Hello,

We mould small plastic parts for the pet trade and want to sell a finished article of our own. It is a two-wheeled, motorised cat chase toy with lit wheels and a feather lure at the tail, styled as a little shark. Indoor cats left alone by day need something that darts like prey. We plan 100,000 a year. It is a cheap product, so every piece and every minute of assembly counts.

Without the lure it should stay within 72 mm wide, 65 mm long and 30 mm high, so that it runs under furniture. With the lure it may weigh 45 g at most. It must reach 0.5 m/s on a hard floor, reverse, turn on the spot and get over the edge of a 2 mm mat. If a paw holds a wheel, the drive must give up before anything burns.

One charge should last three hours of stop-and-go play, moving about a quarter of the time. It must recharge within an hour from an ordinary 5 V USB-C lead, with a plug body of up to 12.35 x 6.5 mm. The light should show the toy's state from either side.

Cats are rough. One will pin the body and tug the lure with 20 N. The on-off control will see 30 N from a thumb or a heel. The toy will also fall 0.75 m from a table onto a wheel. Hair winds itself round everything, so the owner must be able to pull the wheels off and push them back by hand. A worn lure must come off without tools.

Our toolroom builds two-part moulds with one slide at most. The assembly benches have screwdrivers and hand presses, but nobody there solders.

Kind regards,
Product manager, pet goods

---

**What the floor and the cat ask for**

The toy weighs about 40 g, or 0.39 N. The hard cases are therefore not driving loads. They are the 20 N tug, the 30 N press and the fall. A fall of 0.75 m carries 0.04 × 9.81 × 0.75 = 0.29 J. If the toy stops within 1 mm, which is my assumption, one wheel sees about 300 N on average, and up to twice that at the peak of a springy stop.

I let the tail drag. It takes the motors' reaction when driving forward, so nothing has to balance, and two reversible motors steer by their difference in speed. A body that balances on its two wheels would also work, but both motors then run even at rest. If they take 0.1 A each, three hours need 600 mAh. That is two and a half times the cell I use, about 17 g against 7 g, and brings the toy to 50 g, over the limit.

The tail slides on two runners 6.6 mm apart, about 34 mm behind the axle. I estimate the centre of mass 8 mm behind the axle, so 8/34, about a quarter of the weight, rests on the tail and three quarters on the wheels.

**Two motors in one line**

A 26 mm wheel at 500 rpm runs at π × 0.026 × 500/60 = 0.68 m/s. I choose a bought planetary gearmotor, 26.45:1 at 3 V, rated 2.3 mN m and 7.8 mN m at its peak. To climb a 2 mm edge, a wheel carrying 0.15 N needs 0.15 × √(13² − 11²) = 1.0 mN m. It also needs a friction of 6.9/11 = 0.63, which calls for a soft tread. At a friction of 0.8 the wheel slips at 0.15 × 0.8 × 13 = 1.6 mN m. Against a wall it therefore spins before the gears are overloaded.

The motors lie back to back on the wheel axis, with 6 mm between the cans for terminals and a stop. Their front faces stand 3.7 mm inside the wheels. Placing one can behind the other would save width that the 72 mm limit doesn't ask for. It would take at least 8 mm over the can's flats, which is all the length there is to spare, and at least one further pair of gears.

**Keeping a fall out of the gear head**

The cheapest wheel mount is the motor's own 1.5 mm shaft. From its bush to the crown of the tread is 2.3 mm, so 300 N gives 690 N mm over a section modulus of 0.33 mm³. That is about 2,100 MPa, and the shaft bends.

So each wheel gets a moulded acetal axle, pressed on the flatted shaft. Its 4.6 mm journal runs in a 2 mm long plain bearing, formed by a collar of the two shells and centred within 0.1 mm of the tread's crown. A lead-in leaves 1.7 mm of full bore, so the mean bearing pressure in the fall is 300/(4.6 × 1.7) = 38 MPa, just under the 40 MPa or so at which ABS yields. The gear head floats by 0.3 mm all round, more than the journal's 0.1 mm of radial play, so the shells take the blow. A saddle near the back of each can grips the flats with 0.1 mm of play and takes the torque.

A 6 mm flange behind the bearing holds the axle against a pull. The wheel sits on a 3.2 mm square, slit into two prongs with 0.35 mm barbs. The barbs rest without strain once they have snapped. Their backs stand at 70 degrees to the axle, because at 55 a wheel would come off at about 17 N, less than the cat's tug. Bent in, the two prongs press with 14 N and lean by 8 degrees. At a friction of 0.2 the backs hold (tan 62° + 0.2)/(1 − 0.2 × tan 62°) = 3.3 times what presses on them. But the pull acts about 0.5 mm outside the prongs' middle and 3.6 mm from their root, so 1.5 × 0.5/3.6 = 0.2 of it helps to bend them in. I estimate 13 N to push a wheel on and 14 × 3.3/(1 + 0.2 × 3.3) = 28 N to pull it off. The collar reaches 7.9 mm into the wheel with 0.3 mm of gap round it, which makes a long path for hair.

The hub is clear PP, and the tyre is translucent TPE moulded over it. A side-firing LED on each edge of the board shines through a window onto the hub's rim, so the wheel lights up with no wire to a turning part.

**Cell, socket and button behind the axle**

When moving, I allow 0.1 A per motor, and 10 mA throughout for the lights. A quarter of 0.2 A plus 0.01 A is 0.06 A, so 240 mAh lasts about four hours. A flat cell, 6 mm thick and 20 mm wide, would reach from behind the motors into the switch over the button. I take an 8.5 mm thick, 15 mm wide pouch instead, 24 mm long with its protection board.

That cell sets the wheel size. Its underside lies 8.3 mm below the axle. Foam, bed and wall bring the belly to 10.6 mm, and the tail sits 4 degrees down. A 13 mm wheel radius then leaves just over 1.1 mm above the floor. Above the cell, 1.4 mm stays free under a bare part of the board, for tolerance and swelling.

The charger gives 0.4 A: 240/400 is 36 minutes, plus the taper at the end. A linear charger would burn (5 − 3.7) × 0.4 = 0.5 W in a closed shell. A switching one loses under 0.2 W. The cell must be rated for 2C, and its thermistor is read. The flank is dished 12.6 mm wide for the plug's body.

The button is under the belly, ahead of the runners' feet. It has 0.5 mm of free travel, so no stack of tolerances can hold the switch down. A 30 N press goes through the switch into the 0.8 mm board, which is held from above at its front edge and at two posts behind. The bending moment is 30 × 20.3 × 5/25.3 = 120 N mm. Over a width of 23.5 mm that gives about 50 MPa, which FR4, good for over 300 MPa, bears easily.

**The lure's chain**

A bought lobster clasp hooks into an eye on the lower shell. A welded ring, a knotted cord and a cap with the feathers follow. The eye belongs wholly to one shell, so the tug does not open the seam. Its bar is 1.6 × 2.6 mm, with rounded lower edges. Taken as a straight beam over 4.8 mm, it sees 20 × 4.8/4 = 24 N mm, or about 24 MPa in ABS. The 0.8 mm ring wire sees 0.318 × 20 × 3.6/0.05, about 460 MPa. That suits hard-drawn stainless wire, and a welded ring has no butt to open. But the weld's heat softens the wire there, to a yield of about 250 MPa. The ring therefore needs 1.2 mm wire, which sees about 135 MPa; the model still has 0.8.

**Seven moulds and a bench without solder**

At 100,000 a year every plastic piece is moulded. The shells are ABS and part in the plane of the axle. Bearings, saddles and charging port then split into halves that draw straight out of a two-part mould. A left-and-right split would put the tail eye on the joint and leave no single tray to assemble into. Only the axle needs a slide, for its D bore.

The lower shell is that tray. In go the button, the foam and cell, then the motors with their axles. The finished board drops onto two pegs. Motors and cell arrive with crimped leads and keyed plugs of different pole counts. The motors' wires loop in the nose and the cell's leads on its sealed end, and none crosses a moving joint. The upper shell closes over them, three 1.7 × 6 mm screws go in from below, the wheels snap on and the lure is clipped on. For service, the wheels come off first, because the collars stand inside them, and then the same three screws open it.

**Against the brief**

- Size: met. 64.5 mm wide with both wheels drawn outward, 57 mm long, 26 mm high, against 72, 65 and 30.
- Shark: a fin stands on the back. Whether the whole reads as a shark is for you to judge.
- Mass: met at 40 g against 45, to be confirmed by weighing.
- Speed, turning: met. 0.68 m/s free, and about 0.65 with the tail's drag, against 0.5. On the spot, at a friction of 0.3 under the tail, each wheel must push with 0.09 × 0.3 × 34/50 = 0.02 N, and it can grip with 0.12 N.
- Reversing: to be tested. Only the toy's weight, 0.39 × 8 = 3.1 mN m, then holds the tail down, so the firmware must start the motors gently.
- Mat edge of 2 mm: to be tested. Torque is ample, 1.0 of the rated 2.3 mN m, but the belly will touch the edge and must slide. The runners' sloped fronts and the domed button are there for that. Backing over it is the harder case, since the runners' rears are steeper and the button's rear edge stands 0.4 mm proud. If the toy catches there, both need a gentler slope.
- Held wheel: the bridge limits each motor to 0.43 A, and the controller is to cut it off after 0.3 s above 0.3 A. To be tested with the firmware.
- Play time: about four hours against three, to be tested.
- Charging: a good half hour against one hour, to be tested. The plug's body has room: 12.6 mm for its 12.35, and 12 mm of height for its 6.5.
- Light on both sides: provided. Brightness to be tested.
- Tug of 20 N: the eye holds a single tug by calculation, at 24 MPa against about 40 for ABS; repeated tugs are to be tested. The thicker ring's weld, the clasp, the knot and the glue are to be pull-tested.
- Press of 30 N: the board holds. The switch's overload is to be tested.
- Fall: to be tested. At 300 N the slit prongs inside the hub are too slender to hold the wheel square alone. It tips until its rim lands on the collar, 0.3 mm away, and the collar must take the rest. That load has to be worked out. The peak can also push the bearing past its yield, so before release it needs more length or a stronger plastic.
- Wheels off by hand: about 28 N, to be tested. A cat that tugs a wheel that hard can also take it off, and a loose wheel of 26 × 14 mm can choke a small child or be chewed and swallowed by the cat. So a wheel must hold well above 20 N, even when tugged at its rim, and the owner must still be able to pull it off. At the rim the barbs may let go one at a time, but the wheel also tips onto the collar and drags there and on the square. At a friction of only 0.1 one barb holds 11.5 N and the drag takes 2 × 0.1 × 13/8.4 = 0.31 of the tug, so the wheel holds 11.5/0.69 = 17 N, which is too little; at 0.2 it holds about 37 N. Before release the prongs should therefore be 0.95 mm thick instead of 0.8, which makes them (0.95/0.8)³ = 1.7 times as stiff and brings the 17 N to about 26 N. The model still has the thinner prongs. With the thicker ones a straight pull takes about 44 N, and at a friction of 0.3 about 54 N, which may be too much for some owners. Friction sways both, so both are to be tested. A child's hand can do what the owner's can, so the pack warns to keep the toy away from small children.
- Lure off without tools: met, by the clasp.
- Tooling: met, with one slide in one mould.
- Benches: no soldering, but the lure needs a hot-melt gun besides the screwdrivers and presses. This is open: can you add one, or shall the lure be bought assembled?
- Cost: not costed. Piece prices, moulds and assembly minutes have to be added up before release.

Nothing is sealed, so the toy is for dry floors only.

design.py (build123d, millimetres) builds the pieces and their assembly, and ends with product, the parts list, where each made piece names the folder of its shop programs. Its other words: bodies: what moves as one, the first standing still; joins: how the copies of a body hold; joints: a tree, each at 0 in the pose drawn; flexible: thin and springy; stops: copies that meet at the end of a range; followers: pushed along until they touch; rolls: how it runs on the floor; cables: drawn only; order: each copy with the way it comes from, and how far; show: about six seconds of the product at work; slack: loose by nature, but captive; along: threaded on before the wire is fixed; in_place: wound, tied or threaded where it sits; yearly: how many are made in a year; spec: the ratings, loads, sizes and flows of such a product; drives: what moves each axis. Part 1 of 2:

FILE: design.py
"""Two-wheeled cat chase toy with lit wheels and a feather lure."""

import math
from bisect import bisect
from functools import cache

from build123d import *

# The body's pieces share one origin: the middle of the axle, x along it, y toward the tail, the seam at z = 0.

UP, DOWN = 1, -1
RIGHT, LEFT = -1, 1  # the toy runs toward -y
SIDES = (RIGHT, LEFT)
DRAFT = 0.7  # ribs, bosses and bores
SLOPE = math.tan(math.radians(DRAFT))
ON_Z0 = (Align.CENTER, Align.CENTER, Align.MIN)

# Wheels
WIDTH = 64
WHEEL_R = 13
WHEEL_W = 14
WHEEL_X = WIDTH / 2 - WHEEL_W  # inner face
TREAD_Z = 7  # crown of the tread, from the inner face
RIM_R = 9.4
HEEL_R = 10.3  # the tyre's flat inner face ends here
RIM_WALL = 2.2
RIM_H = 7.4
WEB_Z = 11.6  # outer face of the hub's web
NOSE_R = 3.1
NOSE_HOLLOW_R = 2.35  # the axle's end stands in it
CATCH_Z = 12.2  # where the axle's barbs begin
SNAP_ROOM = 0.25  # behind the barbs, so that they latch though the axle backs away from a wheel that is pushed on
NOSE_FLOOR = CATCH_Z - SNAP_ROOM
HUB_BOSS_R = 3.2
HUB_BOSS_Z = 8.1
HUB_FLUTES = 8

# Body: y, half width, back, its fullness, belly, its fullness, waist. Fullness 2 is an ellipse, 14 nearly square.
BODY_ROWS = [
    (0, 17.6, 11.4, 16, 11.4, 16, 0.5),
    (5, 17.4, 10.7, 7, 11.2, 15, 0.3),
    (11, 16.9, 9.9, 4.2, 10.9, 14, 0),
    (18, 15.9, 9.6, 2.9, 10.6, 11, 0),  # the belly, square round the cell
    (26, 13.7, 8.9, 2.5, 9.5, 3.4, 0),
    (34, 11.6, 7.3, 2.3, 8.1, 2.4, 0),
    (40, 10.3, 6.7, 2.2, 7.2, 2.2, 0),
]
DOME_Y = 29  # the tail rounds off from here
TAIL_Y = 39.6
LEAN = 0.03  # draft of the flanks
WALL = {UP: 1.4, DOWN: 1.6}
SEAM = 0.2  # the reveal between the shells
LIP_H = 0.8
LIP_LAND = 0.55  # what the rebate leaves of the upper wall
LIP_PLAY = 0.12
PITCH = 4  # tail down, standing on its skids
PAST = 4  # rooms and notches run this far past the seam
DEEP = 11.5  # ribs and posts grow from this far above or below the seam
LEAD_IN = 0.3  # on seats, pockets and bores

# Fin and skids: height over the root, front, rear, half thickness
FIN_ROOT = (0, 27, 8.6)
FIN_SLANT = 11  # of the back under the fin
FIN_ROWS = [(-1, -7.6, 7.4, 3.4), (-0.1, -6, 6, 2.4), (0.7, -4.4, 5.2, 1.75), (1.6, -2.8, 4.7, 1.45), (2.6, -1.1, 4.2, 1.25), (3.4, 0.2, 3.7, 1), (3.9, 1.2, 3.1, 0.6), (4.05, 1.8, 2.6, 0.25)]
FIN_BLEND = 2
# The tail slides on two runners beside the rear screw. Their fronts rise at 14 degrees and lift it over the edge of a mat
SKID_X, SKID_Y = 3.3, 34  # they leave three quarters of the weight on the wheels and the button off the floor
SKID_H = 7
SKID_ROWS = [(0, -13, 3.2, 1.15), (3, -12, 3, 1.05), (4.5, -10.4, 2.7, 0.95), (5.5, -7, 2.2, 0.85), (6.2, -4.2, 1.5, 0.7), (6.7, -2.2, 0.8, 0.55), (SKID_H, -0.8, 0.1, 0.3)]

# Tail eye, behind the clasp
EYE_END = 57 - WHEEL_R
EYE_R = 3.2
EYE_BAR = 1.6
EYE_T = 2.6
BAR = Vector(0, EYE_END - EYE_BAR / 2, -EYE_T / 2)

# Planetary gearmotor, 10 mm round and 8 over its flats
MOTOR_D = 10
MOTOR_FLATS = 8
MOTOR_L = 18.7
HEAD_L = 7.6
BUSH_D, BUSH_L = 2.6, 1
END_BOSS_D, END_BOSS_L = 3.9, 1
TERMINAL_Y, TERMINAL_L = 2.4, 1.2
SHAFT_D, SHAFT_FLAT, SHAFT_L = 1.5, 1.2, 5.4  # ordered with the flat
MOTOR_X = 21.7  # the head's face
MOTOR_BACK = MOTOR_X - MOTOR_L
MOTOR_RPM = 500
SEAT_PLAY = 0.1  # in the saddle round the can's back, which takes the torque
MOTOR_FLOAT = 0.3  # round the head and at both ends: more than the axle can move, so that a blow on a wheel passes the gear head by
SADDLE_X = 5.5
RIB = 1.1

# Each wheel sits on an axle, whose plain bearing in the shells' collar lies under the crown of the tread
COLLAR_R = 6.9  # a wheel that is bent aside lands on it with its rim, after 0.3
COLLAR_X, COLLAR_END_R, COLLAR_CONE = 25.9, 4.7, 2.3
BEARING_L = 2
JOURNAL_D, JOURNAL_PLAY = 4.6, 0.2
THRUST_D, THRUST_T, THRUST_PLAY = 6, 0.9, 0.1  # a flange behind the bearing keeps the axle in the body
THRUST_ROOM_R = 4.2
AXLE_X = COLLAR_X - BEARING_L - THRUST_PLAY - THRUST_T
AXLE_L = 8.7
BORE_GRIP = 0.04  # the D bore is this much under the motor's shaft
SQUARE, SQUARE_R, SQUARE_PLAY = 3.2, 0.5, 0.05  # drives the hub
SLIT_W, SLIT_Z = 1.6, 3.8  # parts the square into two prongs
# A barb on each prong snaps over the hub and rests there without strain. The wheel goes on with 13 N, and comes off for cleaning with about 28 N in a straight pull.
BARB, BARB_W, BARB_LAND = 0.35, 2, 0.3
BARB_LEAD, BARB_BACK = 25, 70  # degrees to the axle

# Screws for plastics, 1.7 x 6, from below: x, y, height of the joint between the bosses
SCREW_D, SCREW_L, SCREW_HEAD_D, SCREW_HEAD_H = 1.7, 6, 3.2, 1.4
FRONT_SCREWS = [(side * 10.5, -6.8, -2.4) for side in SIDES]
REAR_SCREW = (0, 31.4, -3.4)
SCREWS = [*FRONT_SCREWS, REAR_SCREW]
PILOT_D, PILOT_DEEP = 1.35, 9.6  # cored to the wall
BOSS_D = 3.6
WELL_D, WELL_FLOOR, SCREW_CLEAR_D = 3.6, 1.2, 1.9

# USB Type-C receptacle, 6 contacts: shell 8.94 x 3.2, mouth 8.34 x 2.56, tongue 6.69 x 0.7
USB_W, USB_H, USB_L = 8.94, 3.2, 6.8
USB_MOUTH_W, USB_MOUTH_H, USB_MOUTH_DEEP = 8.34, 2.56, 6.2
USB_TONGUE_W, USB_TONGUE_T = 6.69, 0.7
USB_LEGS = [(side * 4.32, y) for side in SIDES for y in (-3, 0.8)]
PORT_W, PORT_H = 9.3, 3.6
PORT_X, PORT_Y = -13.3, 24.8  # middle of the socket's mouth
PORT_SLANT = 16  # of the flank there
PORT_BEVEL = 0.6
BACKSTOP = (-1, 3.5)  # the ends of the wall behind the socket, from its middle: clear of the cell's sealed end
PLUG_W, PLUG_GAP = 12.6, 0.4  # the flank is dished for the body of a plug, which latches 0.45 before the mouth at most
PORT = Location((PORT_X, PORT_Y, 0), (0, 0, 90 - PORT_SLANT))  # y points out of the mouth
SOCKET = PORT * Location((0, -USB_L / 2, 0))  # middle of its shell

# Main board
BOARD_T = 0.8
BOARD_Z = USB_H / 2  # the socket hangs under it, on the seam
BOARD_TOP = BOARD_Z + BOARD_T
BOARD_FRONT = 4.4
BOARD_NOSE = [(14.8, BOARD_FRONT), (14.8, 11.2)]
BOARD_FLANK = [(13.2, 20), (10.5, 28.8)]  # on the left; on the right it follows the socket
BOARD_NOTCH = [(-13.4, 17.4), (-11, 17.4), (-11, BOARD_NOSE[1][1])]  # the cell's leads come up through it
BOARD_TAIL = [(7.9, 32.4), (2.4, 32.4), (2.4, 29)]
SOCKET_OVERHANG = 1.22
BOARD_PLAY = 0.3
PEGS = [(side * 5.8, 30.2) for side in SIDES]
PEG_D, PEG_HOLE_D, POST_D = 1.3, 1.5, 2.8

# JST SH plugs and side-entry sockets, 1 mm pitch, keyed; each place is the middle of a socket's mouth, with y into it
SH_PITCH, SH_DEEP, SH_H = 1, 4.25, 2.9
SH_PLUG_L, SH_PLUG_H, SH_NOSE_L, SH_NOSE_H = 5, 2.8, 3, 1.9
SH_GRIP = 0.04
MOTOR_POLES, CELL_POLES = 4, 3
MOTOR_SOCKET = Location((0, 5.2, BOARD_TOP))  # its plug goes in between the motors
CELL_SOCKET = Location((-7.8, 14.5, BOARD_TOP), (0, 0, -90))
WIRE_D, LEAD_D = 0.6, 0.8  # AWG 32 to the motors, AWG 28 from the cell
WIRE_LOOP_Y = -7.5  # the motors' wires lie in a loop in the nose
LEAD_LOOP, LEAD_LOOP_R = (-10.2, 10.2), 4  # the cell's leads lie in a flat loop on its sealed end: its middle, and the outer lead's radius

# Tactile switch and its button, under the belly
BUTTON_Y = 25.2
SWITCH_W, SWITCH_BODY_H, SWITCH_H, SWITCH_STEM_D, SWITCH_TRAVEL = 4.5, 3, 7.5, 2.5, 0.25
SWITCH_LEGS = [(side * 3, y) for side in SIDES for y in (-1.5, 1.5)]
BUTTON_D, BUTTON_H = 5, 2.7
BUTTON_DOME_R = 6.5
FLANGE_D, FLANGE_T = 6.6, 1
BUTTON_PLAY = 0.2
BUTTON_FREE = 0.5  # before it meets the stem, so that no stack of tolerances holds the switch down
BUTTON_SEAT = BOARD_Z - SWITCH_H - BUTTON_FREE - FLANGE_T

# Spring vibration switch
SHAKE_D, SHAKE_L, SHAKE_PADS = 2.6, 7, 5.8
SHAKE_AT = (4.6, 26.8)

# Pouch cell 851522, 24 long with its protection board: the volume of a 602025 in the shape that fits before the socket
CELL_T, CELL_W, CELL_L = 8.5, 15, 18
GUARD_T, GUARD_L = 3.4, 6  # its sealed end, as wide as the cell, and the protection board under tape
GUARD_Z = 1.6  # over the cell's underside
CELL_PLAY = 0.5  # to the pocket's walls at their foot
CELL_SWELL = 1.4  # free under the board, which is bare and flat there: 0.3 of tolerance, and 10% of swelling
CELL_AT = Vector(3.4, 13.4, BOARD_Z - CELL_SWELL - CELL_T)  # middle of its underside
GUARD_END, GUARD_TOP = CELL_AT.X - CELL_L / 2 - GUARD_L, CELL_AT.Z + GUARD_Z + GUARD_T
CELL_STOP_Y = 17.5  # a rib from the flank stands before the sealed end
PAD_W, PAD_L, PAD_T, PAD_R = 9, 15, 0.5, 1  # double-sided foam tape that holds it on a flat bed
POCKET_WALL = 1

# A side-firing LED on each edge of the main board shines through a window into the wheel
LAMP_X, LAMP_Y = 13.4, 8.5
WINDOW_W, WINDOW_TOP = 2.6, 4.4

# Lobster clasp 12 x 7, sold on a ring that is welded shut
CLASP_R, CLASP_BAND, CLASP_T = 3.6, 1.2, 2
CLASP_L = 7  # from the middle of the hook to the middle of the eye
CLASP_EYE_R, CLASP_HOLE_R, CLASP_EYE_T = 1.6, 0.9, 0.9
CLASP_DROOP = 52
CLASP_SHIFT = Vector(0, 0.3, 0.8)  # of the hook's middle from the bar
GATE_PIVOT = (3.7, 0.2)
RING_R, RING_WIRE = 3.6, 0.8
RING_TURN = (90, 4, 31)
LOOP_ON_RING = 236  # degrees round the ring from the clasp
LURE_TURN = (-58, -17, -51)

# Lure: z runs from the ring's wire through the cap
CORD_D, LOOP_R, LOOP_TWIST, KNOT_D = 1.6, 1.4, 65, 4.8
CAP_Z, CAP_L, CAP_R, CAP_WALL, CAP_HOLE_R = 5.8, 12, 4.1, 1.3, 1.8
CAP_CROWN = CAP_L - 1.6  # its widest line
KNOT_Z = CAP_Z + 4
QUILL_Z = CAP_Z + 7  # where the quills end in the glue
VANE_T, QUILL_T = 0.2, 0.6
# Each feather: its layer in the bundle, the radius of its bow, its quill, the two edges of its down, and the lobes of its closed vane
FEATHERS = {
    "long": dict(layer=-0.4, bow=-170, quill=[(1, 22), (5, 32), (8, 45), (13, 57), (20, 69), (26, 77), (32, 85)],
                 left=[(-1.5, 24), (0, 34), (3, 48), (7, 60), (11, 69), (15, 76)], right=[(3.5, 22), (9, 33), (15, 46), (20, 55), (26, 63), (30, 71)],
                 lobes=[[(17, 74), (21, 81), (25, 85)], [(25, 85), (24, 81), (23, 77)], [(23, 77), (28, 84), (32, 88), (35, 88), (37, 85), (34, 79), (30, 73)]]),
    "broad": dict(layer=-1.3, bow=-120, quill=[(-1, 20), (-3, 30), (-4, 44), (-5, 56), (-8, 66), (-13, 72), (-18, 75)],
                  left=[(-5, 20), (-8, 27), (-13, 31), (-19, 39), (-20, 50), (-19, 57), (-20, 66)], right=[(1.5, 22), (1, 36), (1, 49), (2, 60), (3, 69), (0, 73)],
                  lobes=[[(-19, 68), (-21, 72), (-22, 76), (-19, 78), (-15, 78), (-11, 76), (-9, 71)], [(-9, 71), (-8, 74), (-6, 77)], [(-6, 77), (-4, 75), (-2, 72)]]),
    "white": dict(layer=0.5, bow=-600, quill=[(0, 21), (1, 33), (2, 44), (4, 55), (6, 64)],
                  left=[(-3, 22), (-6, 36), (-7, 50), (-3, 62), (2, 70), (6, 72)], right=[(3, 22), (8, 36), (12, 50), (13, 61), (12, 69), (10, 72)], lobes=[]),
    "down": dict(layer=1.4, bow=300, quill=[(2, 22), (7, 30), (12, 39), (16, 49)],
                 left=[(0, 25), (4, 35), (9, 47), (14, 56), (17, 58)], right=[(5, 21), (10, 25), (15, 33), (20, 44), (24, 53), (21, 58)], lobes=[]),
}
BARB_PITCH = 1.5


# ---------------------------------------------------------------- the body's form

def body_row(y):
    """The sizes of BODY_ROWS at y, on smooth curves that leave the barrel level, and rounded off at the tail."""
    def rate(k, i):
        before, after = BODY_ROWS[max(k - 1, 0)], BODY_ROWS[min(k + 1, len(BODY_ROWS) - 1)]
        return (after[i] - before[i]) / (after[0] - before[0]) if k and BODY_ROWS[k][i] else 0

    k = max(bisect([row[0] for row in BODY_ROWS], y) - 1, 0)
    a, b = BODY_ROWS[k], BODY_ROWS[k + 1]
    step = b[0] - a[0]
    t = max(y - a[0], 0) / step
    half, back, back_n, belly, belly_n, waist = (
        (1 - t) ** 2 * ((1 + 2 * t) * a[i] + t * step * rate(k, i)) + t * t * ((3 - 2 * t) * b[i] + (t - 1) * step * rate(k + 1, i)) for i in range(1, 7))
    dome = math.sqrt(1 - (max(y - DOME_Y, 0) / (TAIL_Y - DOME_Y)) ** 2)
    return half * dome, {UP: back * dome, DOWN: belly * dome}, {UP: back_n, DOWN: belly_n}, waist


def arch(y, side, inset):
    """The section at y above or below the seam, inset from the skin."""
    near = [(body_row(y + inset * math.sin(t)), inset * math.cos(t)) for t in map(math.radians, range(90))]
    half = min(row[0] - under for row, under in near)
    high = min(row[1][side] - under for row, under in near)
    _, _, fullness, waist = body_row(y)
    poles = []
    for turn in map(math.radians, (0, 4, 15, 30, 45, 60, 75, 86)):
        across, rise = math.cos(turn) ** (2 / fullness[side]), math.sin(turn) ** (2 / fullness[side])
        poles.append(Vector(across * (half - LEAN * high * rise), y, side * rise * (high - waist * (1 - across ** 2))))
    poles += [Vector(0, y, side * (high - waist)), *(Vector(-p.X, p.Y, p.Z) for p in reversed(poles))]
    spans = len(poles) - 3
    curve = Edge.make_bspline(poles, [0] * 3 + list(range(spans + 1)) + [spans] * 3, 3)
    return Face(Wire([curve, Edge.make_line(poles[-1], poles[0])]))


@cache
def half_body(side, inset=0.0):
    """The body above or below the seam: a barrel round the axle that flows into the tail."""
    stations = [DOME_Y * k / 14 for k in range(14)] + [DOME_Y + (TAIL_Y - inset - DOME_Y) * math.sin(math.radians(turn)) for turn in range(0, 85, 12)]
    sections = [arch(y, side, inset) for y in stations]
    with BuildPart() as body:
        loft(sections)
        revolve(sections[0], Axis((0, 0, 0), (side, 0, 0)), 90)
    return body.part


@cache
def seam_face(side, inset):
    return half_body(side, inset).faces().filter_by(Plane.XY).sort_by(SortBy.AREA)[-1]


@cache
def room(side, share=1.0):
    """The hollow of one shell inside that share of its wall, carried on past the seam."""
    inset = share * WALL[side]
    with BuildPart() as hollow:
        add(half_body(side, inset))
        extrude(seam_face(side, inset), PAST, dir=(0, 0, -side))
    return hollow.part


def blade(root, rows):
    """A fin of elliptic sections that stands on the plane root."""
    with BuildPart() as fin:
        for high, front, rear, half in rows:
            with BuildSketch(root.offset(high)):
                with Locations(((front + rear) / 2, 0)):
                    Ellipse((rear - front) / 2, half)
        loft()
    return fin.part


def collars(side):
    """Half collars that reach round the gear heads into the wheels, and end in the axles' bearings."""
    root = BODY_ROWS[0][1] - 0.5
    with BuildPart() as pair:
        with BuildSketch():
            Polygon((root, 0), (COLLAR_X, 0), (COLLAR_X - COLLAR_END_R * SLOPE, COLLAR_END_R), (COLLAR_X - COLLAR_CONE, COLLAR_R - 0.15), (root, COLLAR_R), align=None)
            fillet(vertices().sort_by(Axis.Y)[-2], 1)
            mirror(about=Plane.YZ)
        revolve(axis=Axis((0, 0, 0), (side, 0, 0)), revolution_arc=180)
    return pair.part


def plug_dish(side):
    with BuildPart() as dish:
        with BuildSketch(Plane(PORT)):
            with Locations((0, PLUG_GAP)):
                Polygon((-PLUG_W / 2, 0), (PLUG_W / 2, 0), (PLUG_W / 2 + 3, 1), (-PLUG_W / 2 - 3, 1), align=None)
        extrude(amount=side * 6, taper=-DRAFT)
    return dish.part


def lip_break(play=0.0):
    """The lip stops on either side of the dish."""
    return PORT * Solid.make_box(PLUG_W + 3 + 2 * play, 6, 4).moved(Location((-PLUG_W / 2 - 1.5 - play, -3, -1)))


@cache
def upper_skin():
    slant = math.radians(FIN_SLANT)
    with BuildPart() as skin:
        add(half_body(UP))
        add(blade(Plane(FIN_ROOT, (0, math.cos(slant), -math.sin(slant)), (0, math.sin(slant), math.cos(slant))), FIN_ROWS))
        fillet(skin.edges(Select.NEW), FIN_BLEND)
        add(collars(UP))
        add(plug_dish(UP), mode=Mode.SUBTRACT)
        split(bisect_by=Plane.XY.offset(SEAM))
    return skin.part


@cache
def lower_skin():
    floor = Plane.XY.rotated((PITCH, 0, 0)).offset(-WHEEL_R)
    with BuildPart() as eye:
        with BuildSketch():
            with Locations((0, EYE_END - 1.5 * EYE_R)):
                SlotOverall(3 * EYE_R, 2 * EYE_R, rotation=90)
                SlotOverall(3 * EYE_R - 2 * EYE_BAR, 2 * (EYE_R - EYE_BAR), rotation=90, mode=Mode.SUBTRACT)
        extrude(amount=-EYE_T)
        fillet(eye.faces().sort_by(Axis.Z)[0].edges(), 0.7)
    with BuildPart() as skin:
        add(half_body(DOWN))
        for way in SIDES:
            add(blade(Plane(floor.from_local_coords((way * SKID_X, SKID_Y, SKID_H)), floor.y_dir, -floor.z_dir), SKID_ROWS))
        add(collars(DOWN))
        add(eye.part)
        add(plug_dish(DOWN), mode=Mode.SUBTRACT)
    return skin.part


# ---------------------------------------------------------------- what the shells carry inside

def rib(side, xs, ys, tip, lead=0.0):
    """A drafted rib of one shell, with the size xs by ys at its tip, which may have a lead-in."""
    high = DEEP - side * tip
    with BuildPart() as wall:
        with BuildSketch(Plane.XY.offset(side * DEEP)):
            with Locations((sum(xs) / 2, sum(ys) / 2)):
                Rectangle(abs(xs[1] - xs[0]) + 2 * high * SLOPE, abs(ys[1] - ys[0]) + 2 * high * SLOPE)
        extrude(amount=-side * high, taper=DRAFT)
        if lead:
            chamfer(wall.faces().sort_by(Axis.Z)[0 if side == UP else -1].edges(), lead)
    return wall.part


def post(x, y, root, tip, d):
    """A drafted round post or core pin from the height root to the height tip, where it is d across."""
    high = abs(tip - root)
    return Solid.make_cone(d / 2 + high * SLOPE, d / 2, high, Plane((x, y, root), z_dir=(0, 0, tip - root)))


def across(at, thick=RIB):
    return at - thick / 2, at + thick / 2


@cache
def motor_seats(side, play=MOTOR_FLOAT, mouth=0.0):
    """The room of both gearmotors, with a lead-in at that height from the seam, and the bearings of their axles."""
    r, flat, face = MOTOR_D / 2 + play, MOTOR_FLATS / 2 + play, MOTOR_X + play
    bore, thrust = (JOURNAL_D + JOURNAL_PLAY) / 2, COLLAR_X - BEARING_L
    flank = [(flat, r + 1), (flat + r * SLOPE, mouth + 2 * LEAD_IN), (flat + r * SLOPE + LEAD_IN, mouth), (flat + r * SLOPE + LEAD_IN, -r - 1)]
    with BuildPart() as seats:
        with BuildSketch():
            Polygon((MOTOR_BACK + 1, 0), (face + r * SLOPE, 0), (face, r), (MOTOR_BACK + 1, r), align=None)
        revolve(axis=Axis.X)
        with BuildSketch(Plane.YZ):
            Polygon(*[(y, side * z) for y, z in flank], *[(-y, side * z) for y, z in reversed(flank)], align=None)
        extrude(amount=COLLAR_X, mode=Mode.INTERSECT)
        with BuildSketch():
            Polygon((MOTOR_X, 0), (COLLAR_X + 1, 0), (COLLAR_X + 1, bore), (thrust + LEAD_IN, bore), (thrust, bore + LEAD_IN),
                    (thrust - THRUST_ROOM_R * SLOPE, THRUST_ROOM_R), (MOTOR_X, THRUST_ROOM_R), align=None)
        revolve(axis=Axis.X)
        mirror(about=Plane.YZ)
    return seats.part


@cache
def openings(side):
    """Half of the bevelled charging port, and in the upper shell the light windows."""
    with BuildPart() as cuts:
        for out, wider in ((-2.2, 0), (PLUG_GAP - PORT_BEVEL, 0), (PLUG_GAP + PORT_BEVEL, 2 * PORT_BEVEL)):
            with BuildSketch(Plane(PORT * Location((0, out, 0), (-90, 0, 0)))):
                with Locations((0, -side * (PORT_H / 2 - PAST))):
                    RectangleRounded(PORT_W + 2 * wider, 2 * PAST + 2 * wider, 1.4 + wider)
        loft(ruled=True)
        if side == UP:
            for way in SIDES:
                with BuildSketch(Plane.YZ.offset(way * LAMP_X)):
                    with Locations((LAMP_Y, WINDOW_TOP - PAST)):
                        RectangleRounded(WINDOW_W, 2 * PAST, 1)
                extrude(amount=way * 5)
    return cuts.part


@cache
def upper_ribs():
    clear = LIP_H + 0.3
    with BuildPart() as ribs:
        for way in SIDES:
            add(rib(UP, across(way * SADDLE_X), (-DEEP, BOARD_FRONT + 1), BOARD_TOP))  # saddle; its rear end clamps the board
        for x, y, joint in FRONT_SCREWS:
            add(rib(UP, across(x), (-DEEP, y), clear))
        for x, y, joint in SCREWS:
            add(post(x, y, DEEP, joint, BOSS_D))
        for x, y in PEGS:
            add(post(x, y, DEEP, BOARD_TOP, POST_D))
        add(motor_seats(UP, SEAT_PLAY), mode=Mode.SUBTRACT)
        add(room(UP, 0.5), mode=Mode.INTERSECT)
    return ribs.part


def pilot_holes():
    """PILOT_D across at the middle of the screw's grip, with a lead-in."""
    tip_d = PILOT_D - (2 * PILOT_DEEP - SCREW_L + WELL_FLOOR) * SLOPE
    return [post(x, y, joint, joint + PILOT_DEEP, tip_d) + Solid.make_cone(SCREW_D / 2, tip_d / 2, 0.4, Plane((x, y, joint))) for x, y, joint in SCREWS]


@cache
def rebate():
    """The step for the lower shell's lip, and room for the board's edge at the socket."""
    with BuildPart() as step:
        extrude(seam_face(DOWN, LIP_LAND), LIP_H, dir=(0, 0, 1))
        add(lip_break(), mode=Mode.SUBTRACT)
        with BuildSketch(Plane(PORT)):
            with Locations((0, BOARD_PLAY - SOCKET_OVERHANG)):
                Rectangle(PLUG_W, 3, align=(Align.CENTER, Align.MAX))
        extrude(amount=BOARD_TOP + 0.2)
    return step.part


@cache
def lower_ribs():
    well_r = WELL_D / 2 + 0.9
    front, rear = (CELL_AT.Y + way * (CELL_W / 2 + CELL_PLAY + (BOARD_Z - CELL_AT.Z) * SLOPE) for way in SIDES)
    saddle_top, stop = -0.4, MOTOR_BACK - MOTOR_FLOAT
    with BuildPart() as ribs:
        for way in SIDES:
            add(rib(DOWN, across(way * SADDLE_X), (-DEEP, front - POCKET_WALL / 2), saddle_top))
        add(rib(DOWN, (-stop, stop), across(0), -END_BOSS_D / 2 - 0.4, LEAD_IN))  # stop between the motors
        for x, y, joint in SCREWS:
            add(post(x, y, -DEEP, joint, 2 * well_r))
        for x, y, joint in FRONT_SCREWS:
            add(rib(DOWN, across(x, 2 * well_r - 1.2), (-DEEP, y), joint))
        for x, y in PEGS:
            add(post(x, y, -DEEP, BOARD_Z, POST_D))
            peg = post(x, y, BOARD_Z, BOARD_TOP - 0.15, PEG_D)
            add(peg.chamfer(0.2, None, peg.edges().sort_by(Axis.Z)[-1:]))
        add(post(0, BUTTON_Y, -DEEP, BUTTON_SEAT, FLANGE_D + 0.8))
        add(motor_seats(DOWN, SEAT_PLAY, -saddle_top), mode=Mode.SUBTRACT)
        # The cell's pocket: a bed, a wall toward the motors that also carries the board, walls on either side of the button, a stop at its end, and a wall behind the socket
        add(rib(DOWN, across(CELL_AT.X, PAD_L + 1), across(CELL_AT.Y, PAD_W + 0.4), CELL_AT.Z - PAD_T))
        add(rib(DOWN, across(0, CELL_L + GUARD_L), (front - POCKET_WALL, front), BOARD_Z, LEAD_IN))
        for xs in ((-6.4, -2.6), (2.6, 10)):
            add(rib(DOWN, xs, (rear, rear + RIB), -2.2, LEAD_IN))
        add(rib(DOWN, (-WHEEL_X, GUARD_END - CELL_PLAY), across(CELL_STOP_Y), GUARD_TOP, LEAD_IN))
        add(SOCKET * rib(DOWN, BACKSTOP, across(-USB_L / 2 - 0.6, POCKET_WALL), BOARD_Z - 0.3, LEAD_IN))
        add(room(DOWN, 0.5), mode=Mode.INTERSECT)
    return ribs.part


@cache
def tongue():
    with BuildPart() as lip:
        extrude(seam_face(DOWN, LIP_LAND + LIP_PLAY), LIP_H, dir=(0, 0, 1))
        add([room(DOWN), lip_break(0.2)], mode=Mode.SUBTRACT)
    return lip.part


def wells():
    """The screw wells and the button's hole, cored from outside."""
    pins = [post(0, BUTTON_Y, -DEEP, BUTTON_SEAT, BUTTON_D + 2 * BUTTON_PLAY)]
    for x, y, joint in SCREWS:
        pins.append(post(x, y, -DEEP, joint - WELL_FLOOR, WELL_D) + post(x, y, joint - WELL_FLOOR, joint, SCREW_CLEAR_D))
    return pins


# ---------------------------------------------------------------- made pieces

def make_upper_shell():
    with BuildPart() as shell:
        add(upper_skin())
        add(room(UP), mode=Mode.SUBTRACT)
        add(rebate(), mode=Mode.SUBTRACT)
        add([motor_seats(UP), openings(UP)], mode=Mode.SUBTRACT)
        add(upper_ribs())
        add(pilot_holes(), mode=Mode.SUBTRACT)
    return shell.part


def make_lower_shell():
    with BuildPart() as shell:
        add(lower_skin())
        add(room(DOWN), mode=Mode.SUBTRACT)
        add(tongue())
        add([motor_seats(DOWN), openings(DOWN)], mode=Mode.SUBTRACT)
        add(lower_ribs())
        add(wells(), mode=Mode.SUBTRACT)
    return shell.part


def shaft_section(grip=0.0):
    with BuildSketch() as section:
        Circle((SHAFT_D - grip) / 2)
        with Locations((0, SHAFT_FLAT - SHAFT_D / 2 - grip / 2)):
            Rectangle(SHAFT_D, SHAFT_D, align=(Align.CENTER, Align.MIN), mode=Mode.SUBTRACT)
    return section.sketch


@cache
def hub_envelope():
    """The hub as the tyre meets it: rim, domed web, nose, and the flutes that key it."""
    nose_z = WHEEL_W - 0.1
    with BuildPart() as hub:
        with BuildSketch(Plane.XZ):
            with BuildLine():
                Polyline((NOSE_R + 0.05, WEB_Z), (NOSE_R, nose_z), (0, nose_z), (0, 0), (RIM_R, 0), (RIM_R - 0.15, RIM_H))
                Bezier((RIM_R - 0.15, RIM_H), (RIM_R - 0.2, RIM_H + 2), (NOSE_R + 3, WEB_Z - 0.4), (NOSE_R + 0.05, WEB_Z))
            make_face()
        revolve()
        with BuildSketch(Plane.XY.offset(WEB_Z)):
            with PolarLocations(RIM_R + 0.3, HUB_FLUTES):
                Circle(1)
        extrude(amount=2 - WEB_Z, taper=1, mode=Mode.SUBTRACT)
    return hub.part


@cache
def hub_hollow():
    """The room in the hub for the collar, round the boss that sits on the axle."""
    r, top = RIM_R - RIM_WALL, WEB_Z - RIM_WALL
    with BuildPart() as hollow:
        with BuildSketch(Plane.XZ):
            with BuildLine():
                Polyline((HUB_BOSS_R + 0.1, top), (HUB_BOSS_R, HUB_BOSS_Z), (0, HUB_BOSS_Z), (0, 0), (r, 0), (r - 0.15, RIM_H - 0.4))
                Bezier((r - 0.15, RIM_H - 0.4), (r - 0.2, RIM_H + 0.9), (NOSE_R + 2.2, top - 0.2), (HUB_BOSS_R + 0.1, top))
            make_face()
            fillet(vertices().group_by(Axis.Y)[-1], 0.6)
        revolve()
    return hollow.part


def hub_bore():
    """The square hole for the axle, with its lead-in."""
    with BuildPart() as bore:
        for z, wider in ((HUB_BOSS_Z, LEAD_IN), (HUB_BOSS_Z + LEAD_IN, 0), (NOSE_FLOOR, 0)):
            with BuildSketch(Plane.XY.offset(z)):
                RectangleRounded(SQUARE + SQUARE_PLAY + 2 * wider, SQUARE + SQUARE_PLAY + 2 * wider, SQUARE_R + wider)
        loft(ruled=True)
    return bore.part


def make_hub():
    with BuildPart() as hub:
        add(hub_envelope())
        add([hub_hollow(), hub_bore(), post(0, 0, WHEEL_W, NOSE_FLOOR, 2 * NOSE_HOLLOW_R)], mode=Mode.SUBTRACT)
    return hub.part


def axle_bore():
    """The D bore for the motor's shaft, which opens into the slit, and its lead-in."""
    mouth = SHAFT_D / 2 + LEAD_IN + 0.15
    with BuildPart() as bore:
        extrude(shaft_section(BORE_GRIP), SLIT_Z + SLIT_W / 2)
        Cone(mouth, 0.2, mouth - 0.2, align=ON_Z0)
    return bore.part


def make_axle():
    shoulder, catch = WHEEL_X + HUB_BOSS_Z - AXLE_X, WHEEL_X + CATCH_Z - AXLE_X
    flat, crest = SQUARE / 2, catch + BARB / math.tan(math.radians(BARB_BACK))
    tip = flat + BARB - (AXLE_L - crest - BARB_LAND) * math.tan(math.radians(BARB_LEAD))
    with BuildPart() as axle:
        Cylinder(THRUST_D / 2, THRUST_T, align=ON_Z0)
        chamfer(axle.faces().sort_by(Axis.Z)[-1].edges(), 0.2)
        Cylinder(JOURNAL_D / 2, shoulder, align=ON_Z0)
        with BuildSketch():
            RectangleRounded(SQUARE, SQUARE, SQUARE_R)
        extrude(amount=AXLE_L)
        chamfer(axle.faces().sort_by(Axis.Z)[-1].edges(), LEAD_IN)
        with BuildSketch(Plane.XZ):
            Polygon((0, catch), (flat, catch), (flat + BARB, crest), (flat + BARB, crest + BARB_LAND), (tip, AXLE_L), (0, AXLE_L), align=None)
            mirror(about=Plane.YZ)
        extrude(amount=BARB_W / 2, both=True)
        with BuildSketch(Plane.XZ):
            with Locations((0, SLIT_Z)):
                RectangleRounded(SLIT_W, AXLE_L, 0.4, align=(Align.CENTER, Align.MIN))
        extrude(amount=SQUARE, both=True, mode=Mode.SUBTRACT)
        add(axle_bore(), mode=Mode.SUBTRACT)
    return axle.part


@cache
def wheel_envelope():
    heel, nose = (HEEL_R, 0), (NOSE_R, WHEEL_W - 0.1)
    with BuildPart() as wheel:
        with BuildSketch(Plane.XZ):
            with BuildLine():
                Bezier(heel, (11.4, 0.3), (WHEEL_R, 2.8), (WHEEL_R, TREAD_Z))
                Bezier((WHEEL_R, TREAD_Z), (WHEEL_R, 11.4), (5.8, WHEEL_W + 0.1), nose)
                Polyline(nose, (0, nose[1]), (0, 0), heel)
            make_face()
        revolve()
    return wheel.part


def make_tyre():
    with BuildPart() as tyre:
        add(wheel_envelope())
        add(hub_envelope(), mode=Mode.SUBTRACT)
    return tyre.part


def make_button():
    with BuildPart() as button:
        with BuildSketch(Plane.XZ):
            with BuildLine():
                dome = CenterArc((0, BUTTON_DOME_R - BUTTON_H), BUTTON_DOME_R, -90, math.degrees(math.asin((BUTTON_D - 0.06) / 2 / BUTTON_DOME_R)))
                Polyline(dome @ 1, (BUTTON_D / 2, 0), (FLANGE_D / 2, 0), (FLANGE_D / 2, FLANGE_T), (0, FLANGE_T), dome @ 0)
            make_face()
            fillet(vertices().sort_by(Axis.Y)[1], 0.3)
        revolve()
    return button.part


def make_cap():
    bore, crown = CAP_R - CAP_WALL, CAP_CROWN
    with BuildPart() as cap:
        with BuildSketch(Plane.XZ):
            with BuildLine():
                Bezier((CAP_HOLE_R + 0.3, 0), (CAP_R - 0.8, 0.3), (CAP_R - 0.15, 1.6), (CAP_R - 0.1, 3.4))
                Line((CAP_R - 0.1, 3.4), (CAP_R, crown))
                Bezier((CAP_R, crown), (CAP_R - 0.02, CAP_L - 0.6), (CAP_R - 0.3, CAP_L), (bore + 0.5, CAP_L))
                Polyline((bore + 0.5, CAP_L), (bore, CAP_L), (bore - 0.12, 3.4))
                Bezier((bore - 0.12, 3.4), (bore - 0.15, 2.4), (bore - 0.5, 1.7), (CAP_HOLE_R + 0.02, 1.3))
                Polyline((CAP_HOLE_R + 0.02, 1.3), (CAP_HOLE_R, 0), (CAP_HOLE_R + 0.3, 0))
            make_face()
        revolve()
    return cap.part


def make_pad():
    with BuildPart() as pad:
        with BuildSketch():
            RectangleRounded(PAD_L, PAD_W, PAD_R)
        extrude(amount=PAD_T)
    return pad.part


def main_board_outline():
    nose, tail = ([(-x, y) for x, y in reversed(corners)] for corners in (BOARD_NOSE, BOARD_TAIL))
    flank = [(PORT * Location((along, -SOCKET_OVERHANG))).position for along in (4.9, -4.9)]
    with BuildSketch() as outline:
        Polygon(*BOARD_NOSE, *BOARD_FLANK, *BOARD_TAIL, *tail, *[(p.X, p.Y) for p in flank], *BOARD_NOTCH, *nose, align=None)
        fillet(outline.vertices(), 0.6)
    return outline.sketch


def make_main_board():
    with BuildPart() as board:
        with BuildSketch():
            add(main_board_outline())
            with Locations(*PEGS):
                Circle(PEG_HOLE_D / 2, mode=Mode.SUBTRACT)
            with Locations(*[SOCKET * Location(leg) for leg in USB_LEGS]):
                SlotOverall(1.2, 0.6, rotation=90, mode=Mode.SUBTRACT)
        extrude(amount=BOARD_T)
    return board.part


# ---------------------------------------------------------------- bought pieces

def motor_section(less=0.0):
    with BuildSketch() as section:
        Circle(MOTOR_D / 2 - less)
        Rectangle(MOTOR_D, MOTOR_FLATS - 2 * less, mode=Mode.INTERSECT)
    return section.sketch


def make_motor_can():
    with BuildPart() as can:
        with BuildSketch(Plane.XY.offset(-MOTOR_L)):
            add(motor_section())
        extrude(amount=MOTOR_L - HEAD_L)
        chamfer(can.faces().sort_by(Axis.Z)[-1].edges(), 0.25)
        with BuildSketch(Plane.XY.offset(-MOTOR_L)):
            Circle(END_BOSS_D / 2)
        extrude(amount=-END_BOSS_L)
        with BuildSketch(Plane.XY.offset(-MOTOR_L)):
            with GridLocations(0, 2 * TERMINAL_Y, 1, 2):
                Rectangle(1, 0.3)
        extrude(amount=-TERMINAL_L)
    return can.part


def make_gear_head():
    with BuildPart() as head:
        extrude(motor_section(), -HEAD_L)
        chamfer(head.faces().sort_by(Axis.Z)[-1].edges(), 0.4)
        Cylinder(BUSH_D / 2, BUSH_L, align=ON_Z0)
        with Locations((0, 0, BUSH_L)):
            Hole(SHAFT_D / 2 + 0.02, BUSH_L + 3)
        with GridLocations(6.8, 0, 2, 1):  # the sunk screws that close the head
            Hole(1, 0.2)
            Box(1.5, 0.35, 1.2, mode=Mode.SUBTRACT)
            Box(0.35, 1.5, 1.2, mode=Mode.SUBTRACT)
    return head.part


def make_motor_shaft():
    with BuildPart() as shaft:
        with Locations((0, 0, -3)):
            Cylinder(SHAFT_D / 2, 3 + BUSH_L + 0.6, align=ON_Z0)
        extrude(shaft_section(), SHAFT_L)
        chamfer(shaft.faces().sort_by(Axis.Z)[-1].edges(), 0.15)
    return shaft.part


def make_cell():
    with BuildPart() as cell:
        Box(CELL_L, CELL_W, CELL_T, align=ON_Z0)
        fillet(cell.edges().filter_by(Axis.X), 2.5)
        fillet(cell.faces().sort_by(Axis.X)[-1].edges(), 1)
    return cell.part


def make_cell_guard():
    with BuildPart() as guard:
        with Locations((-(CELL_L + GUARD_L) / 2, 0, GUARD_Z)):
            Box(GUARD_L, CELL_W, GUARD_T, align=ON_Z0)
        fillet(guard.faces().sort_by(Axis.X)[0].edges(), 0.5)
    return guard.part


def make_socket_shell():
    with BuildPart() as shell:
        with BuildSketch(Plane.XZ):
            RectangleRounded(USB_W, USB_H, USB_H / 2 - 0.1)
            RectangleRounded(USB_MOUTH_W, USB_MOUTH_H, USB_MOUTH_H / 2 - 0.05, mode=Mode.SUBTRACT)
        extrude(amount=USB_L / 2, both=True)
        with Locations(*[(x, y, 0.3) for x, y in USB_LEGS]):
            Box(0.3, 0.8, USB_H / 2 + BOARD_T - 0.3, align=ON_Z0)
    return shell.part


def make_socket_insert():
    back = USB_L / 2 - USB_MOUTH_DEEP
    with BuildPart() as insert:
        with BuildSketch(Plane.XZ.offset(-back)):
            RectangleRounded(USB_MOUTH_W, USB_MOUTH_H, USB_MOUTH_H / 2 - 0.05)
        extrude(amount=USB_L - USB_MOUTH_DEEP)
        with Locations((0, back, 0)):
            Box(USB_TONGUE_W, 4.45, USB_TONGUE_T, align=(Align.CENTER, Align.MIN, Align.CENTER))
    return insert.part


def plug_nose(poles, grip=0.0):
    """The part of an SH plug that enters its socket; two bevelled corners let it in one way up only."""
    with BuildPart() as nose:
        with BuildSketch(Plane.XZ):
            with Locations((0, SH_H / 2)):
                Rectangle((poles + 0.8) * SH_PITCH + grip, SH_NOSE_H)
            chamfer(vertices().group_by(Axis.Y)[0], 0.5)
        extrude(amount=-SH_NOSE_L)
    return nose.part


def wire_socket(poles):
    with BuildPart() as socket:
        Box((poles + 2) * SH_PITCH, SH_DEEP, SH_H, align=(Align.CENTER, Align.MIN, Align.MIN))
        add(plug_nose(poles), mode=Mode.SUBTRACT)
        chamfer(socket.faces().sort_by(Axis.Y)[0].inner_wires()[0].edges(), 0.2)
        with Locations((0, SH_DEEP, 0)), GridLocations(SH_PITCH, 0, poles, 1):
            Box(0.2, 1.4, 0.2, align=ON_Z0)
    return socket.part


def wire_plug(poles):
    with BuildPart() as plug:
        with Locations((0, 0, SH_H / 2)):
            Box((poles + 1) * SH_PITCH, SH_PLUG_L - SH_NOSE_L, SH_PLUG_H, align=(Align.CENTER, Align.MAX, Align.CENTER))
        add(plug_nose(poles, SH_GRIP))
        chamfer(plug.faces().sort_by(Axis.Y)[-1].edges(), 0.2)
    return plug.part


def make_motor_socket():
    return wire_socket(MOTOR_POLES)


def make_motor_plug():
    return wire_plug(MOTOR_POLES)


def make_cell_socket():
    return wire_socket(CELL_POLES)


def make_cell_plug():
    return wire_plug(CELL_POLES)


def make_switch():
    with BuildPart() as switch:
        Box(SWITCH_W, SWITCH_W, SWITCH_BODY_H, align=ON_Z0)
        with Locations((0, 0, SWITCH_BODY_H)):
            Hole(SWITCH_STEM_D / 2 + 0.05, 1.5 + SWITCH_TRAVEL)
        with Locations(*[(x * 0.9, y) for x, y in SWITCH_LEGS]):
            Box(1.4, 0.6, 0.25, align=ON_Z0)
    return switch.part


def make_switch_stem():
    with BuildPart() as stem:
        with Locations((0, 0, SWITCH_BODY_H - 1.5)):
            Cylinder(SWITCH_STEM_D / 2, SWITCH_H - SWITCH_BODY_H + 1.5, align=ON_Z0)
        chamfer(stem.faces().sort_by(Axis.Z)[-1].edges(), 0.15)
    return stem.part


def make_shake_switch():
    with BuildPart() as switch:
        with Locations((0, 0, SHAKE_D / 2 + 0.1)):
            Cylinder(SHAKE_D / 2, SHAKE_L - 1, rotation=(0, 90, 0))
        with GridLocations(SHAKE_PADS, 0, 2, 1):
            Box(1.2, 2, SHAKE_D - 0.4, align=ON_Z0)
    return switch.part


def make_screw():
    with BuildPart() as screw:
        with BuildSketch(Plane.XZ):
            Polygon((0, -SCREW_L), (0.15, -SCREW_L), (SCREW_D / 2, 1.36 - SCREW_L), (SCREW_D / 2, 0), (SCREW_HEAD_D / 2, 0), (SCREW_HEAD_D / 2, SCREW_HEAD_H), (0, SCREW_HEAD_H), align=None)
            fillet(vertices().group_by(Axis.Y)[-1].sort_by(Axis.X)[-1], 0.6)
        revolve()
        with Locations((0, 0, SCREW_HEAD_H)):
            Box(1.8, 0.4, 1.6, mode=Mode.SUBTRACT)
            Box(0.4, 1.8, 1.6, mode=Mode.SUBTRACT)
    return screw.part


def clasp_outline():
    """The pear of the clasp, hook at the origin and eye along x."""
    r, neck = CLASP_R, CLASP_L - CLASP_EYE_R + 0.4
    with BuildSketch() as pear:
        with BuildLine():
            CenterArc((0, 0), r, 90, 180)
            for side in SIDES:
                Bezier((0, side * r), (0.6 * r, side * r), (neck - 0.2, side * 2), (neck, 0))
        make_face()
        Circle(r - CLASP_BAND, mode=Mode.SUBTRACT)
    return pear.sketch


def gate_zone():
    with BuildSketch() as zone:
        Polygon((0, 0), (3.2, 1.6), (3.2, 2 * CLASP_R), (-CLASP_R, 2 * CLASP_R), align=None)
    return zone.sketch


def make_clasp():
    with BuildPart() as clasp:
        extrude(clasp_outline(), CLASP_T / 2, both=True)
        chamfer(clasp.edges().filter_by(Plane.XY), 0.3)
        with BuildSketch():
            with Locations((CLASP_L, 0)):
                Circle(CLASP_EYE_R)
                Circle(CLASP_HOLE_R, mode=Mode.SUBTRACT)
        extrude(amount=CLASP_EYE_T / 2, both=True)
        extrude(gate_zone(), CLASP_T, both=True, mode=Mode.SUBTRACT)
        with Locations(GATE_PIVOT):  # the gate's rivet
            Cylinder(0.5, CLASP_T + 0.2)
    return clasp.part


def make_clasp_gate():
    with BuildPart() as gate:
        with BuildSketch():
            add(clasp_outline())
            add(gate_zone(), mode=Mode.INTERSECT)
            with Locations((0.3, CLASP_R + 0.1)):  # the trigger
                SlotOverall(2.2, 1.2, rotation=80)
        extrude(amount=CLASP_T / 2 - 0.35, both=True)
    return gate.part


def make_ring():
    with BuildPart() as ring:
        Torus(RING_R, RING_WIRE / 2)
    return ring.part


def make_cord_loop():
    leg = CORD_D / 2 + 0.05
    with BuildPart() as loop:
        with BuildLine(Plane.XZ):
            bight = CenterArc((0, 0.1), LOOP_R, 180, 180)
            Spline(bight @ 1, (leg, CAP_Z - 1), tangents=[(0, 1), (0, 1)])
            Line((leg, CAP_Z - 1), (leg, KNOT_Z - 1))
            Spline(bight @ 0, (-leg, CAP_Z - 1), tangents=[(0, 1), (0, 1)])
            Line((-leg, CAP_Z - 1), (-leg, KNOT_Z - 1))
        with BuildSketch(Plane.XY.offset(KNOT_Z - 1)):
            with Locations((leg, 0)):
                Circle(CORD_D / 2)
        sweep()
        with Locations((0, 0, KNOT_Z)):
            Sphere(KNOT_D / 2)
    return loop.part


def fringe(quill, edge, reach, closes):
    """The barbs along one edge of the down, as a saw line; they stand apart at the root and close up toward the vane."""
    tips = Edge.make_spline([(x, z, 0) for x, z in edge])
    count = round(tips.length / BARB_PITCH)
    points = []
    for k in range(count):
        barb = 0.95 + 0.07 * math.sin(2.4 * k)
        for step, out in ((0, 0.42 + closes * (k / count) ** 2), (0.35, barb), (0.65, barb)):
            t = (k + step) / count
            root = quill @ (reach * t * (0.75 + 0.25 * t))
            points.append(root + (tips @ t - root) * out)
    return points


def bowed(outline, layer, bow, thick):
    """What the outline cuts from a sheet that stands straight in the cap and bows beyond it."""
    mouth, long = CAP_Z + CAP_L, 80
    with BuildPart() as sheet:
        with BuildSketch(Plane.YZ):
            with BuildLine():
                ends = [(y + bow - math.copysign(math.sqrt(bow ** 2 - long ** 2), bow), mouth + long) for y in across(layer, thick)]
                for y, end in zip(across(layer, thick), ends):
                    Line((y, 0), (y, mouth))
                    TangentArc((y, mouth), end, tangent=(0, 1))
                Line(*ends)
                Line(*[(y, 0) for y in across(layer, thick)])
            make_face()
        extrude(amount=long / 2, both=True)
        extrude(Plane.XZ * outline, long / 2, both=True, mode=Mode.INTERSECT)
    return sheet.part


@cache
def feather(name):
    layer, bow, points, left, right, lobes = FEATHERS[name].values()
    quill = Edge.make_spline([(x, z, 0) for x, z in points])
    reach, closes = (0.7, 0.42) if lobes else (1, 0.05)
    sides = [fringe(quill, edge, reach, closes) for edge in (left, right)]
    with BuildSketch() as vane:
        with BuildLine():
            tip = [(lobes[0][0], lobes[-1][-1])] if lobes else [(quill @ 1 + (quill % 1) * 3,) * 2]
            Polyline(tip[0][1], *reversed(sides[1]), quill @ 0 - (quill % 0), *sides[0], tip[0][0])
            for lobe in lobes:
                Spline(*lobe)
        make_face()
    spine = [Vector(points[0][0] / 3, QUILL_Z), Vector(points[0][0] / 2, QUILL_Z + 4), *(Vector(*p) for p in points)]
    with BuildSketch() as shaft:
        with BuildLine():
            edges = [Spline(*[p + Vector(way * (0.4 - 0.3 * k / len(spine)), 0) for k, p in enumerate(spine)]) for way in SIDES]
            for end in (0, 1):
                Line(edges[0] @ end, edges[1] @ end)
        make_face()
    with BuildPart() as whole:
        add(bowed(vane.sketch, layer, bow, VANE_T))
        add(bowed(shaft.sketch, layer, bow, QUILL_T))
    return whole.part


def make_long_feather():
    return feather("long")


def make_broad_feather():
    return feather("broad")


def make_white_feather():
    return feather("white")


def make_down_plume():
    return feather("down")


def make_glue():
    """Hot melt that fills the cap round the knot and the quills."""
    with BuildPart() as glue:
        with Locations((0, 0, KNOT_Z)):
            Cylinder(CAP_R - CAP_WALL + 0.1, CAP_Z + CAP_L - 1.5 - KNOT_Z, align=ON_Z0)
            Sphere(KNOT_D / 2, mode=Mode.SUBTRACT)
        with Locations((0, 0, CAP_Z)):
            add(make_cap(), mode=Mode.SUBTRACT)
        add([feather(name) for name in FEATHERS], mode=Mode.SUBTRACT)
    return glue.part

# ---------------------------------------------------------------- places

BODY = Location((0, 0, WHEEL_R), (-PITCH, 0, 0))
OUTWARD = {side: Location((0, 0, 0), (0, side * 90, 0)) for side in SIDES}  # z along the axle, out of the body
MOTOR = {side: BODY * OUTWARD[side] * Location((0, 0, MOTOR_X)) for side in SIDES}
WHEEL = {side: BODY * OUTWARD[side] * Location((0, 0, WHEEL_X)) for side in SIDES}
AXLE = {side: BODY * OUTWARD[side] * Location((0, 0, AXLE_X)) for side in SIDES}
SWITCH = BODY * Location((0, BUTTON_Y, BOARD_Z), (0, 180, 0))
CLASP = Location(BAR + CLASP_SHIFT, (-CLASP_DROOP, 0, 0)) * Location(Plane.YZ)
CLASP_EYE = (CLASP * Location((CLASP_L, 0, 0))).position
RING = Location(CLASP_EYE, RING_TURN) * Location((0, RING_R, 0), (0, 0, -90))  # its x points to the clasp
LOOP = (RING * Location((0, 0, 0), (0, 0, LOOP_ON_RING)) * Location((RING_R, 0, 0))).position
LURE = BODY * Location(LOOP, LURE_TURN)

if __name__ == "__main__":
    tyre, hub, axle, screw = make_tyre(), make_hub(), make_axle(), make_screw()
    can, head, shaft = make_motor_can(), make_gear_head(), make_motor_shaft()
    assembly = Compound(children=[
        BODY * make_lower_shell(),  # Lower shell-1
        BODY * make_upper_shell(),  # Upper shell-1
        *[WHEEL[side] * tyre for side in SIDES],  # Tyre
        *[WHEEL[side] * hub for side in SIDES],  # Hub
        *[AXLE[side] * axle for side in SIDES],  # Axle
        *[MOTOR[side] * can for side in SIDES],  # Motor can
        *[MOTOR[side] * head for side in SIDES],  # Gear head
        *[MOTOR[side] * shaft for side in SIDES],  # Motor shaft
        BODY * Location((0, 0, BOARD_Z)) * make_main_board(),  # Main board-1
        BODY * MOTOR_SOCKET * make_motor_socket(),  # Motor socket-1
        BODY * MOTOR_SOCKET * make_motor_plug(),  # Motor plug-1
        BODY * CELL_SOCKET * make_cell_socket(),  # Cell socket-1
        BODY * CELL_SOCKET * make_cell_plug(),  # Cell plug-1
        BODY * SOCKET * make_socket_shell(),  # USB socket-1
        BODY * SOCKET * make_socket_insert(),  # USB socket insert-1
        SWITCH * make_switch(),  # Tactile switch-1
        SWITCH * make_switch_stem(),  # Switch stem-1
        BODY * Location((*SHAKE_AT, BOARD_TOP)) * make_shake_switch(),  # Vibration switch-1
        BODY * Location((0, BUTTON_Y, BUTTON_SEAT)) * make_button(),  # Button-1
        BODY * Location(CELL_AT) * make_cell(),  # Cell-1
        BODY * Location(CELL_AT) * make_cell_guard(),  # Cell protection board-1
        BODY * Location(CELL_AT - (0, 0, PAD_T)) * make_pad(),  # Foam pad-1
        *[BODY * Location((x, y, joint - WELL_FLOOR), (180, 0, 0)) * screw for x, y, joint in SCREWS],  # Screw
        BODY * CLASP * make_clasp(),  # Clasp-1
        BODY * CLASP * make_clasp_gate(),  # Clasp gate-1
        BODY * RING * make_ring(),  # Ring-1
        LURE * Location((0, 0, 0), (0, 0, LOOP_TWIST)) * make_cord_loop(),  # Cord loop-1
        LURE * Location((0, 0, CAP_Z)) * make_cap(),  # Feather cap-1
        LURE * make_glue(),  # Glue plug-1
        LURE * make_long_feather(),  # Long feather-1
        LURE * make_broad_feather(),  # Broad feather-1
        LURE * make_white_feather(),  # White feather-1
        LURE * make_down_plume(),  # Down plume-1
    ])


def point(*at):
    """A place on the body, as the toy stands."""
    return list((BODY * Location(Vector(*at))).position)


def way(*direction):
    return list(Vector(*direction).rotate(Axis.X, -PITCH))


def wire(d, colour, *stations):
    return {"d": d, "finish": f"{colour} plastic", "through": [["body", point(*at), way(*toward)] for at, toward in stations]}


def plug_tail(socket, poles, k):
    """Where the wire of pole k leaves its plug."""
    return (socket * Location(((k - (poles - 1) / 2) * SH_PITCH, SH_NOSE_L - SH_PLUG_L, SH_H / 2))).position


def motor_wire(k, colour):
    """From the plug forward, round a loop in the nose and back to a terminal: the outer poles to the front ones, the inner poles to the rear ones."""
    start, low = plug_tail(MOTOR_SOCKET, MOTOR_POLES, k), -1.2
    side, terminal, r = math.copysign(1, start.X), -1 if abs(start.X) > SH_PITCH else 1, (start.Z - low) / 2
    tag = (side * (MOTOR_BACK - TERMINAL_L + 0.1), terminal * (TERMINAL_Y + terminal * -0.15), -0.2)
    return wire(WIRE_D, colour, (start, (0, -1, 0)), ((start.X, WIRE_LOOP_Y + r, start.Z), (0, -1, 0)), ((start.X, WIRE_LOOP_Y, low + r), (0, 0, -1)),
                ((start.X, WIRE_LOOP_Y + r, low), (0, 1, 0)), (tag, (side * 0.3, 1, 0.3)))


def cell_lead(k, colour):
    """From the top of the protection board forward, round a flat loop, up through the notch and into the plug."""
    end, r = plug_tail(CELL_SOCKET, CELL_POLES, k), 2.5
    middle, loop = Vector(*LEAD_LOOP, GUARD_TOP + LEAD_D / 2), LEAD_LOOP_R - k * LEAD_D
    return wire(LEAD_D, colour, ((middle.X + loop, CELL_AT.Y, GUARD_TOP), (0, -1, 0.25)), (middle + (loop, 0, 0), (0, -1, 0)), (middle - (0, loop, 0), (-1, 0, 0)),
                (middle - (loop, 0, 0), (0, 1, 0)), (end - (r, 0, r), (0, 0, 1)), (end, (1, 0, 0)))


SHELL_WHITE = "#dcddd5 plastic"
GEARMOTOR = "planetary gear motor 10 mm, 26.45:1, 3 V, 500 rpm, 7.8 mN m, D shaft 1.5"
CELL = "lithium polymer pouch cell 851522, 3.7 V, 240 mAh, 2C charge, 5C discharge, with protection board, 10k thermistor and three leads"
SOCKET_NAME = "USB-C socket, 6 contacts, through-hole legs, 5 V 3 A"
SWITCH_NAME = "tactile switch 4.5 x 4.5 x 7.5, surface mount, 1.6 N"
CLASP_NAME = "lobster clasp 12 x 7 with sprung gate, on a welded ring 8 x 0.8"
WHEELS = {RIGHT: ("right wheel", 1), LEFT: ("left wheel", 2)}
LURE_PIECES = ["Long feather-1", "Broad feather-1", "White feather-1", "Down plume-1"]
OVER, UNDER = way(0, 0, 1), way(0, 0, -1)

product = {
    "name": "Robotic cat chase toy",
    "yearly": 100000,
    "pieces": {
        "Upper shell": {"folder": "upper_shell", "material": "ABS", "finish": SHELL_WHITE},
        "Lower shell": {"folder": "lower_shell", "material": "ABS", "finish": SHELL_WHITE},
        "Tyre": {"folder": "tyre", "material": "TPE", "finish": "#9dc1ec translucent plastic"},
        "Hub": {"folder": "hub", "material": "PP", "finish": "clear"},
        "Axle": {"folder": "axle", "material": "acetal (POM)", "finish": "#e6e8ea plastic"},
        "Button": {"folder": "button", "material": "ABS", "finish": SHELL_WHITE},
        "Feather cap": {"folder": "feather_cap", "material": "ABS", "finish": "#f1f1ed plastic"},
        "Foam pad": {"folder": "foam_pad", "material": "foam", "finish": "black foam"},
        "Main board": {"folder": "main_board", "material": "FR4", "finish": "green"},
        "Motor can": {"bought": GEARMOTOR, "material": "steel", "finish": "zinc steel", "grams": 2.6},
        "Gear head": {"bought": GEARMOTOR, "material": "acetal", "finish": "black plastic", "grams": 0.7},
        "Motor shaft": {"bought": GEARMOTOR, "material": "steel", "finish": "steel", "grams": 0.1},
        "Cell": {"bought": CELL, "material": "foil pouch, lithium polymer", "finish": "silver foil", "grams": 6.5},
        "Cell protection board": {"bought": CELL, "material": "circuit board under polyimide tape", "finish": "yellow tape", "grams": 0.5},
        "USB socket": {"bought": SOCKET_NAME, "material": "stainless steel", "finish": "blackened steel", "grams": 0.5},
        "USB socket insert": {"bought": SOCKET_NAME, "material": "pa6", "finish": "black plastic", "grams": 0.2},
        "Motor socket": {"bought": "JST SH socket SM04B-SRSS-TB, 4 poles, 1 A", "material": "pa6", "finish": "white plastic", "grams": 0.1},
        "Motor plug": {"bought": "JST SH plug SHR-04V-S, 4 poles, 1 A, with crimped wires", "material": "pbt", "finish": "white plastic", "grams": 0.12},
        "Cell socket": {"bought": "JST SH socket SM03B-SRSS-TB, 3 poles, 1 A", "material": "pa6", "finish": "white plastic", "grams": 0.08},
        "Cell plug": {"bought": "JST SH plug SHR-03V-S, 3 poles, 1 A, crimped to the leads", "material": "pbt", "finish": "white plastic", "grams": 0.12},
        "Tactile switch": {"bought": SWITCH_NAME, "material": "pa6", "finish": "black plastic", "grams": 0.15},
        "Switch stem": {"bought": SWITCH_NAME, "material": "pom", "finish": "grey plastic", "grams": 0.04},
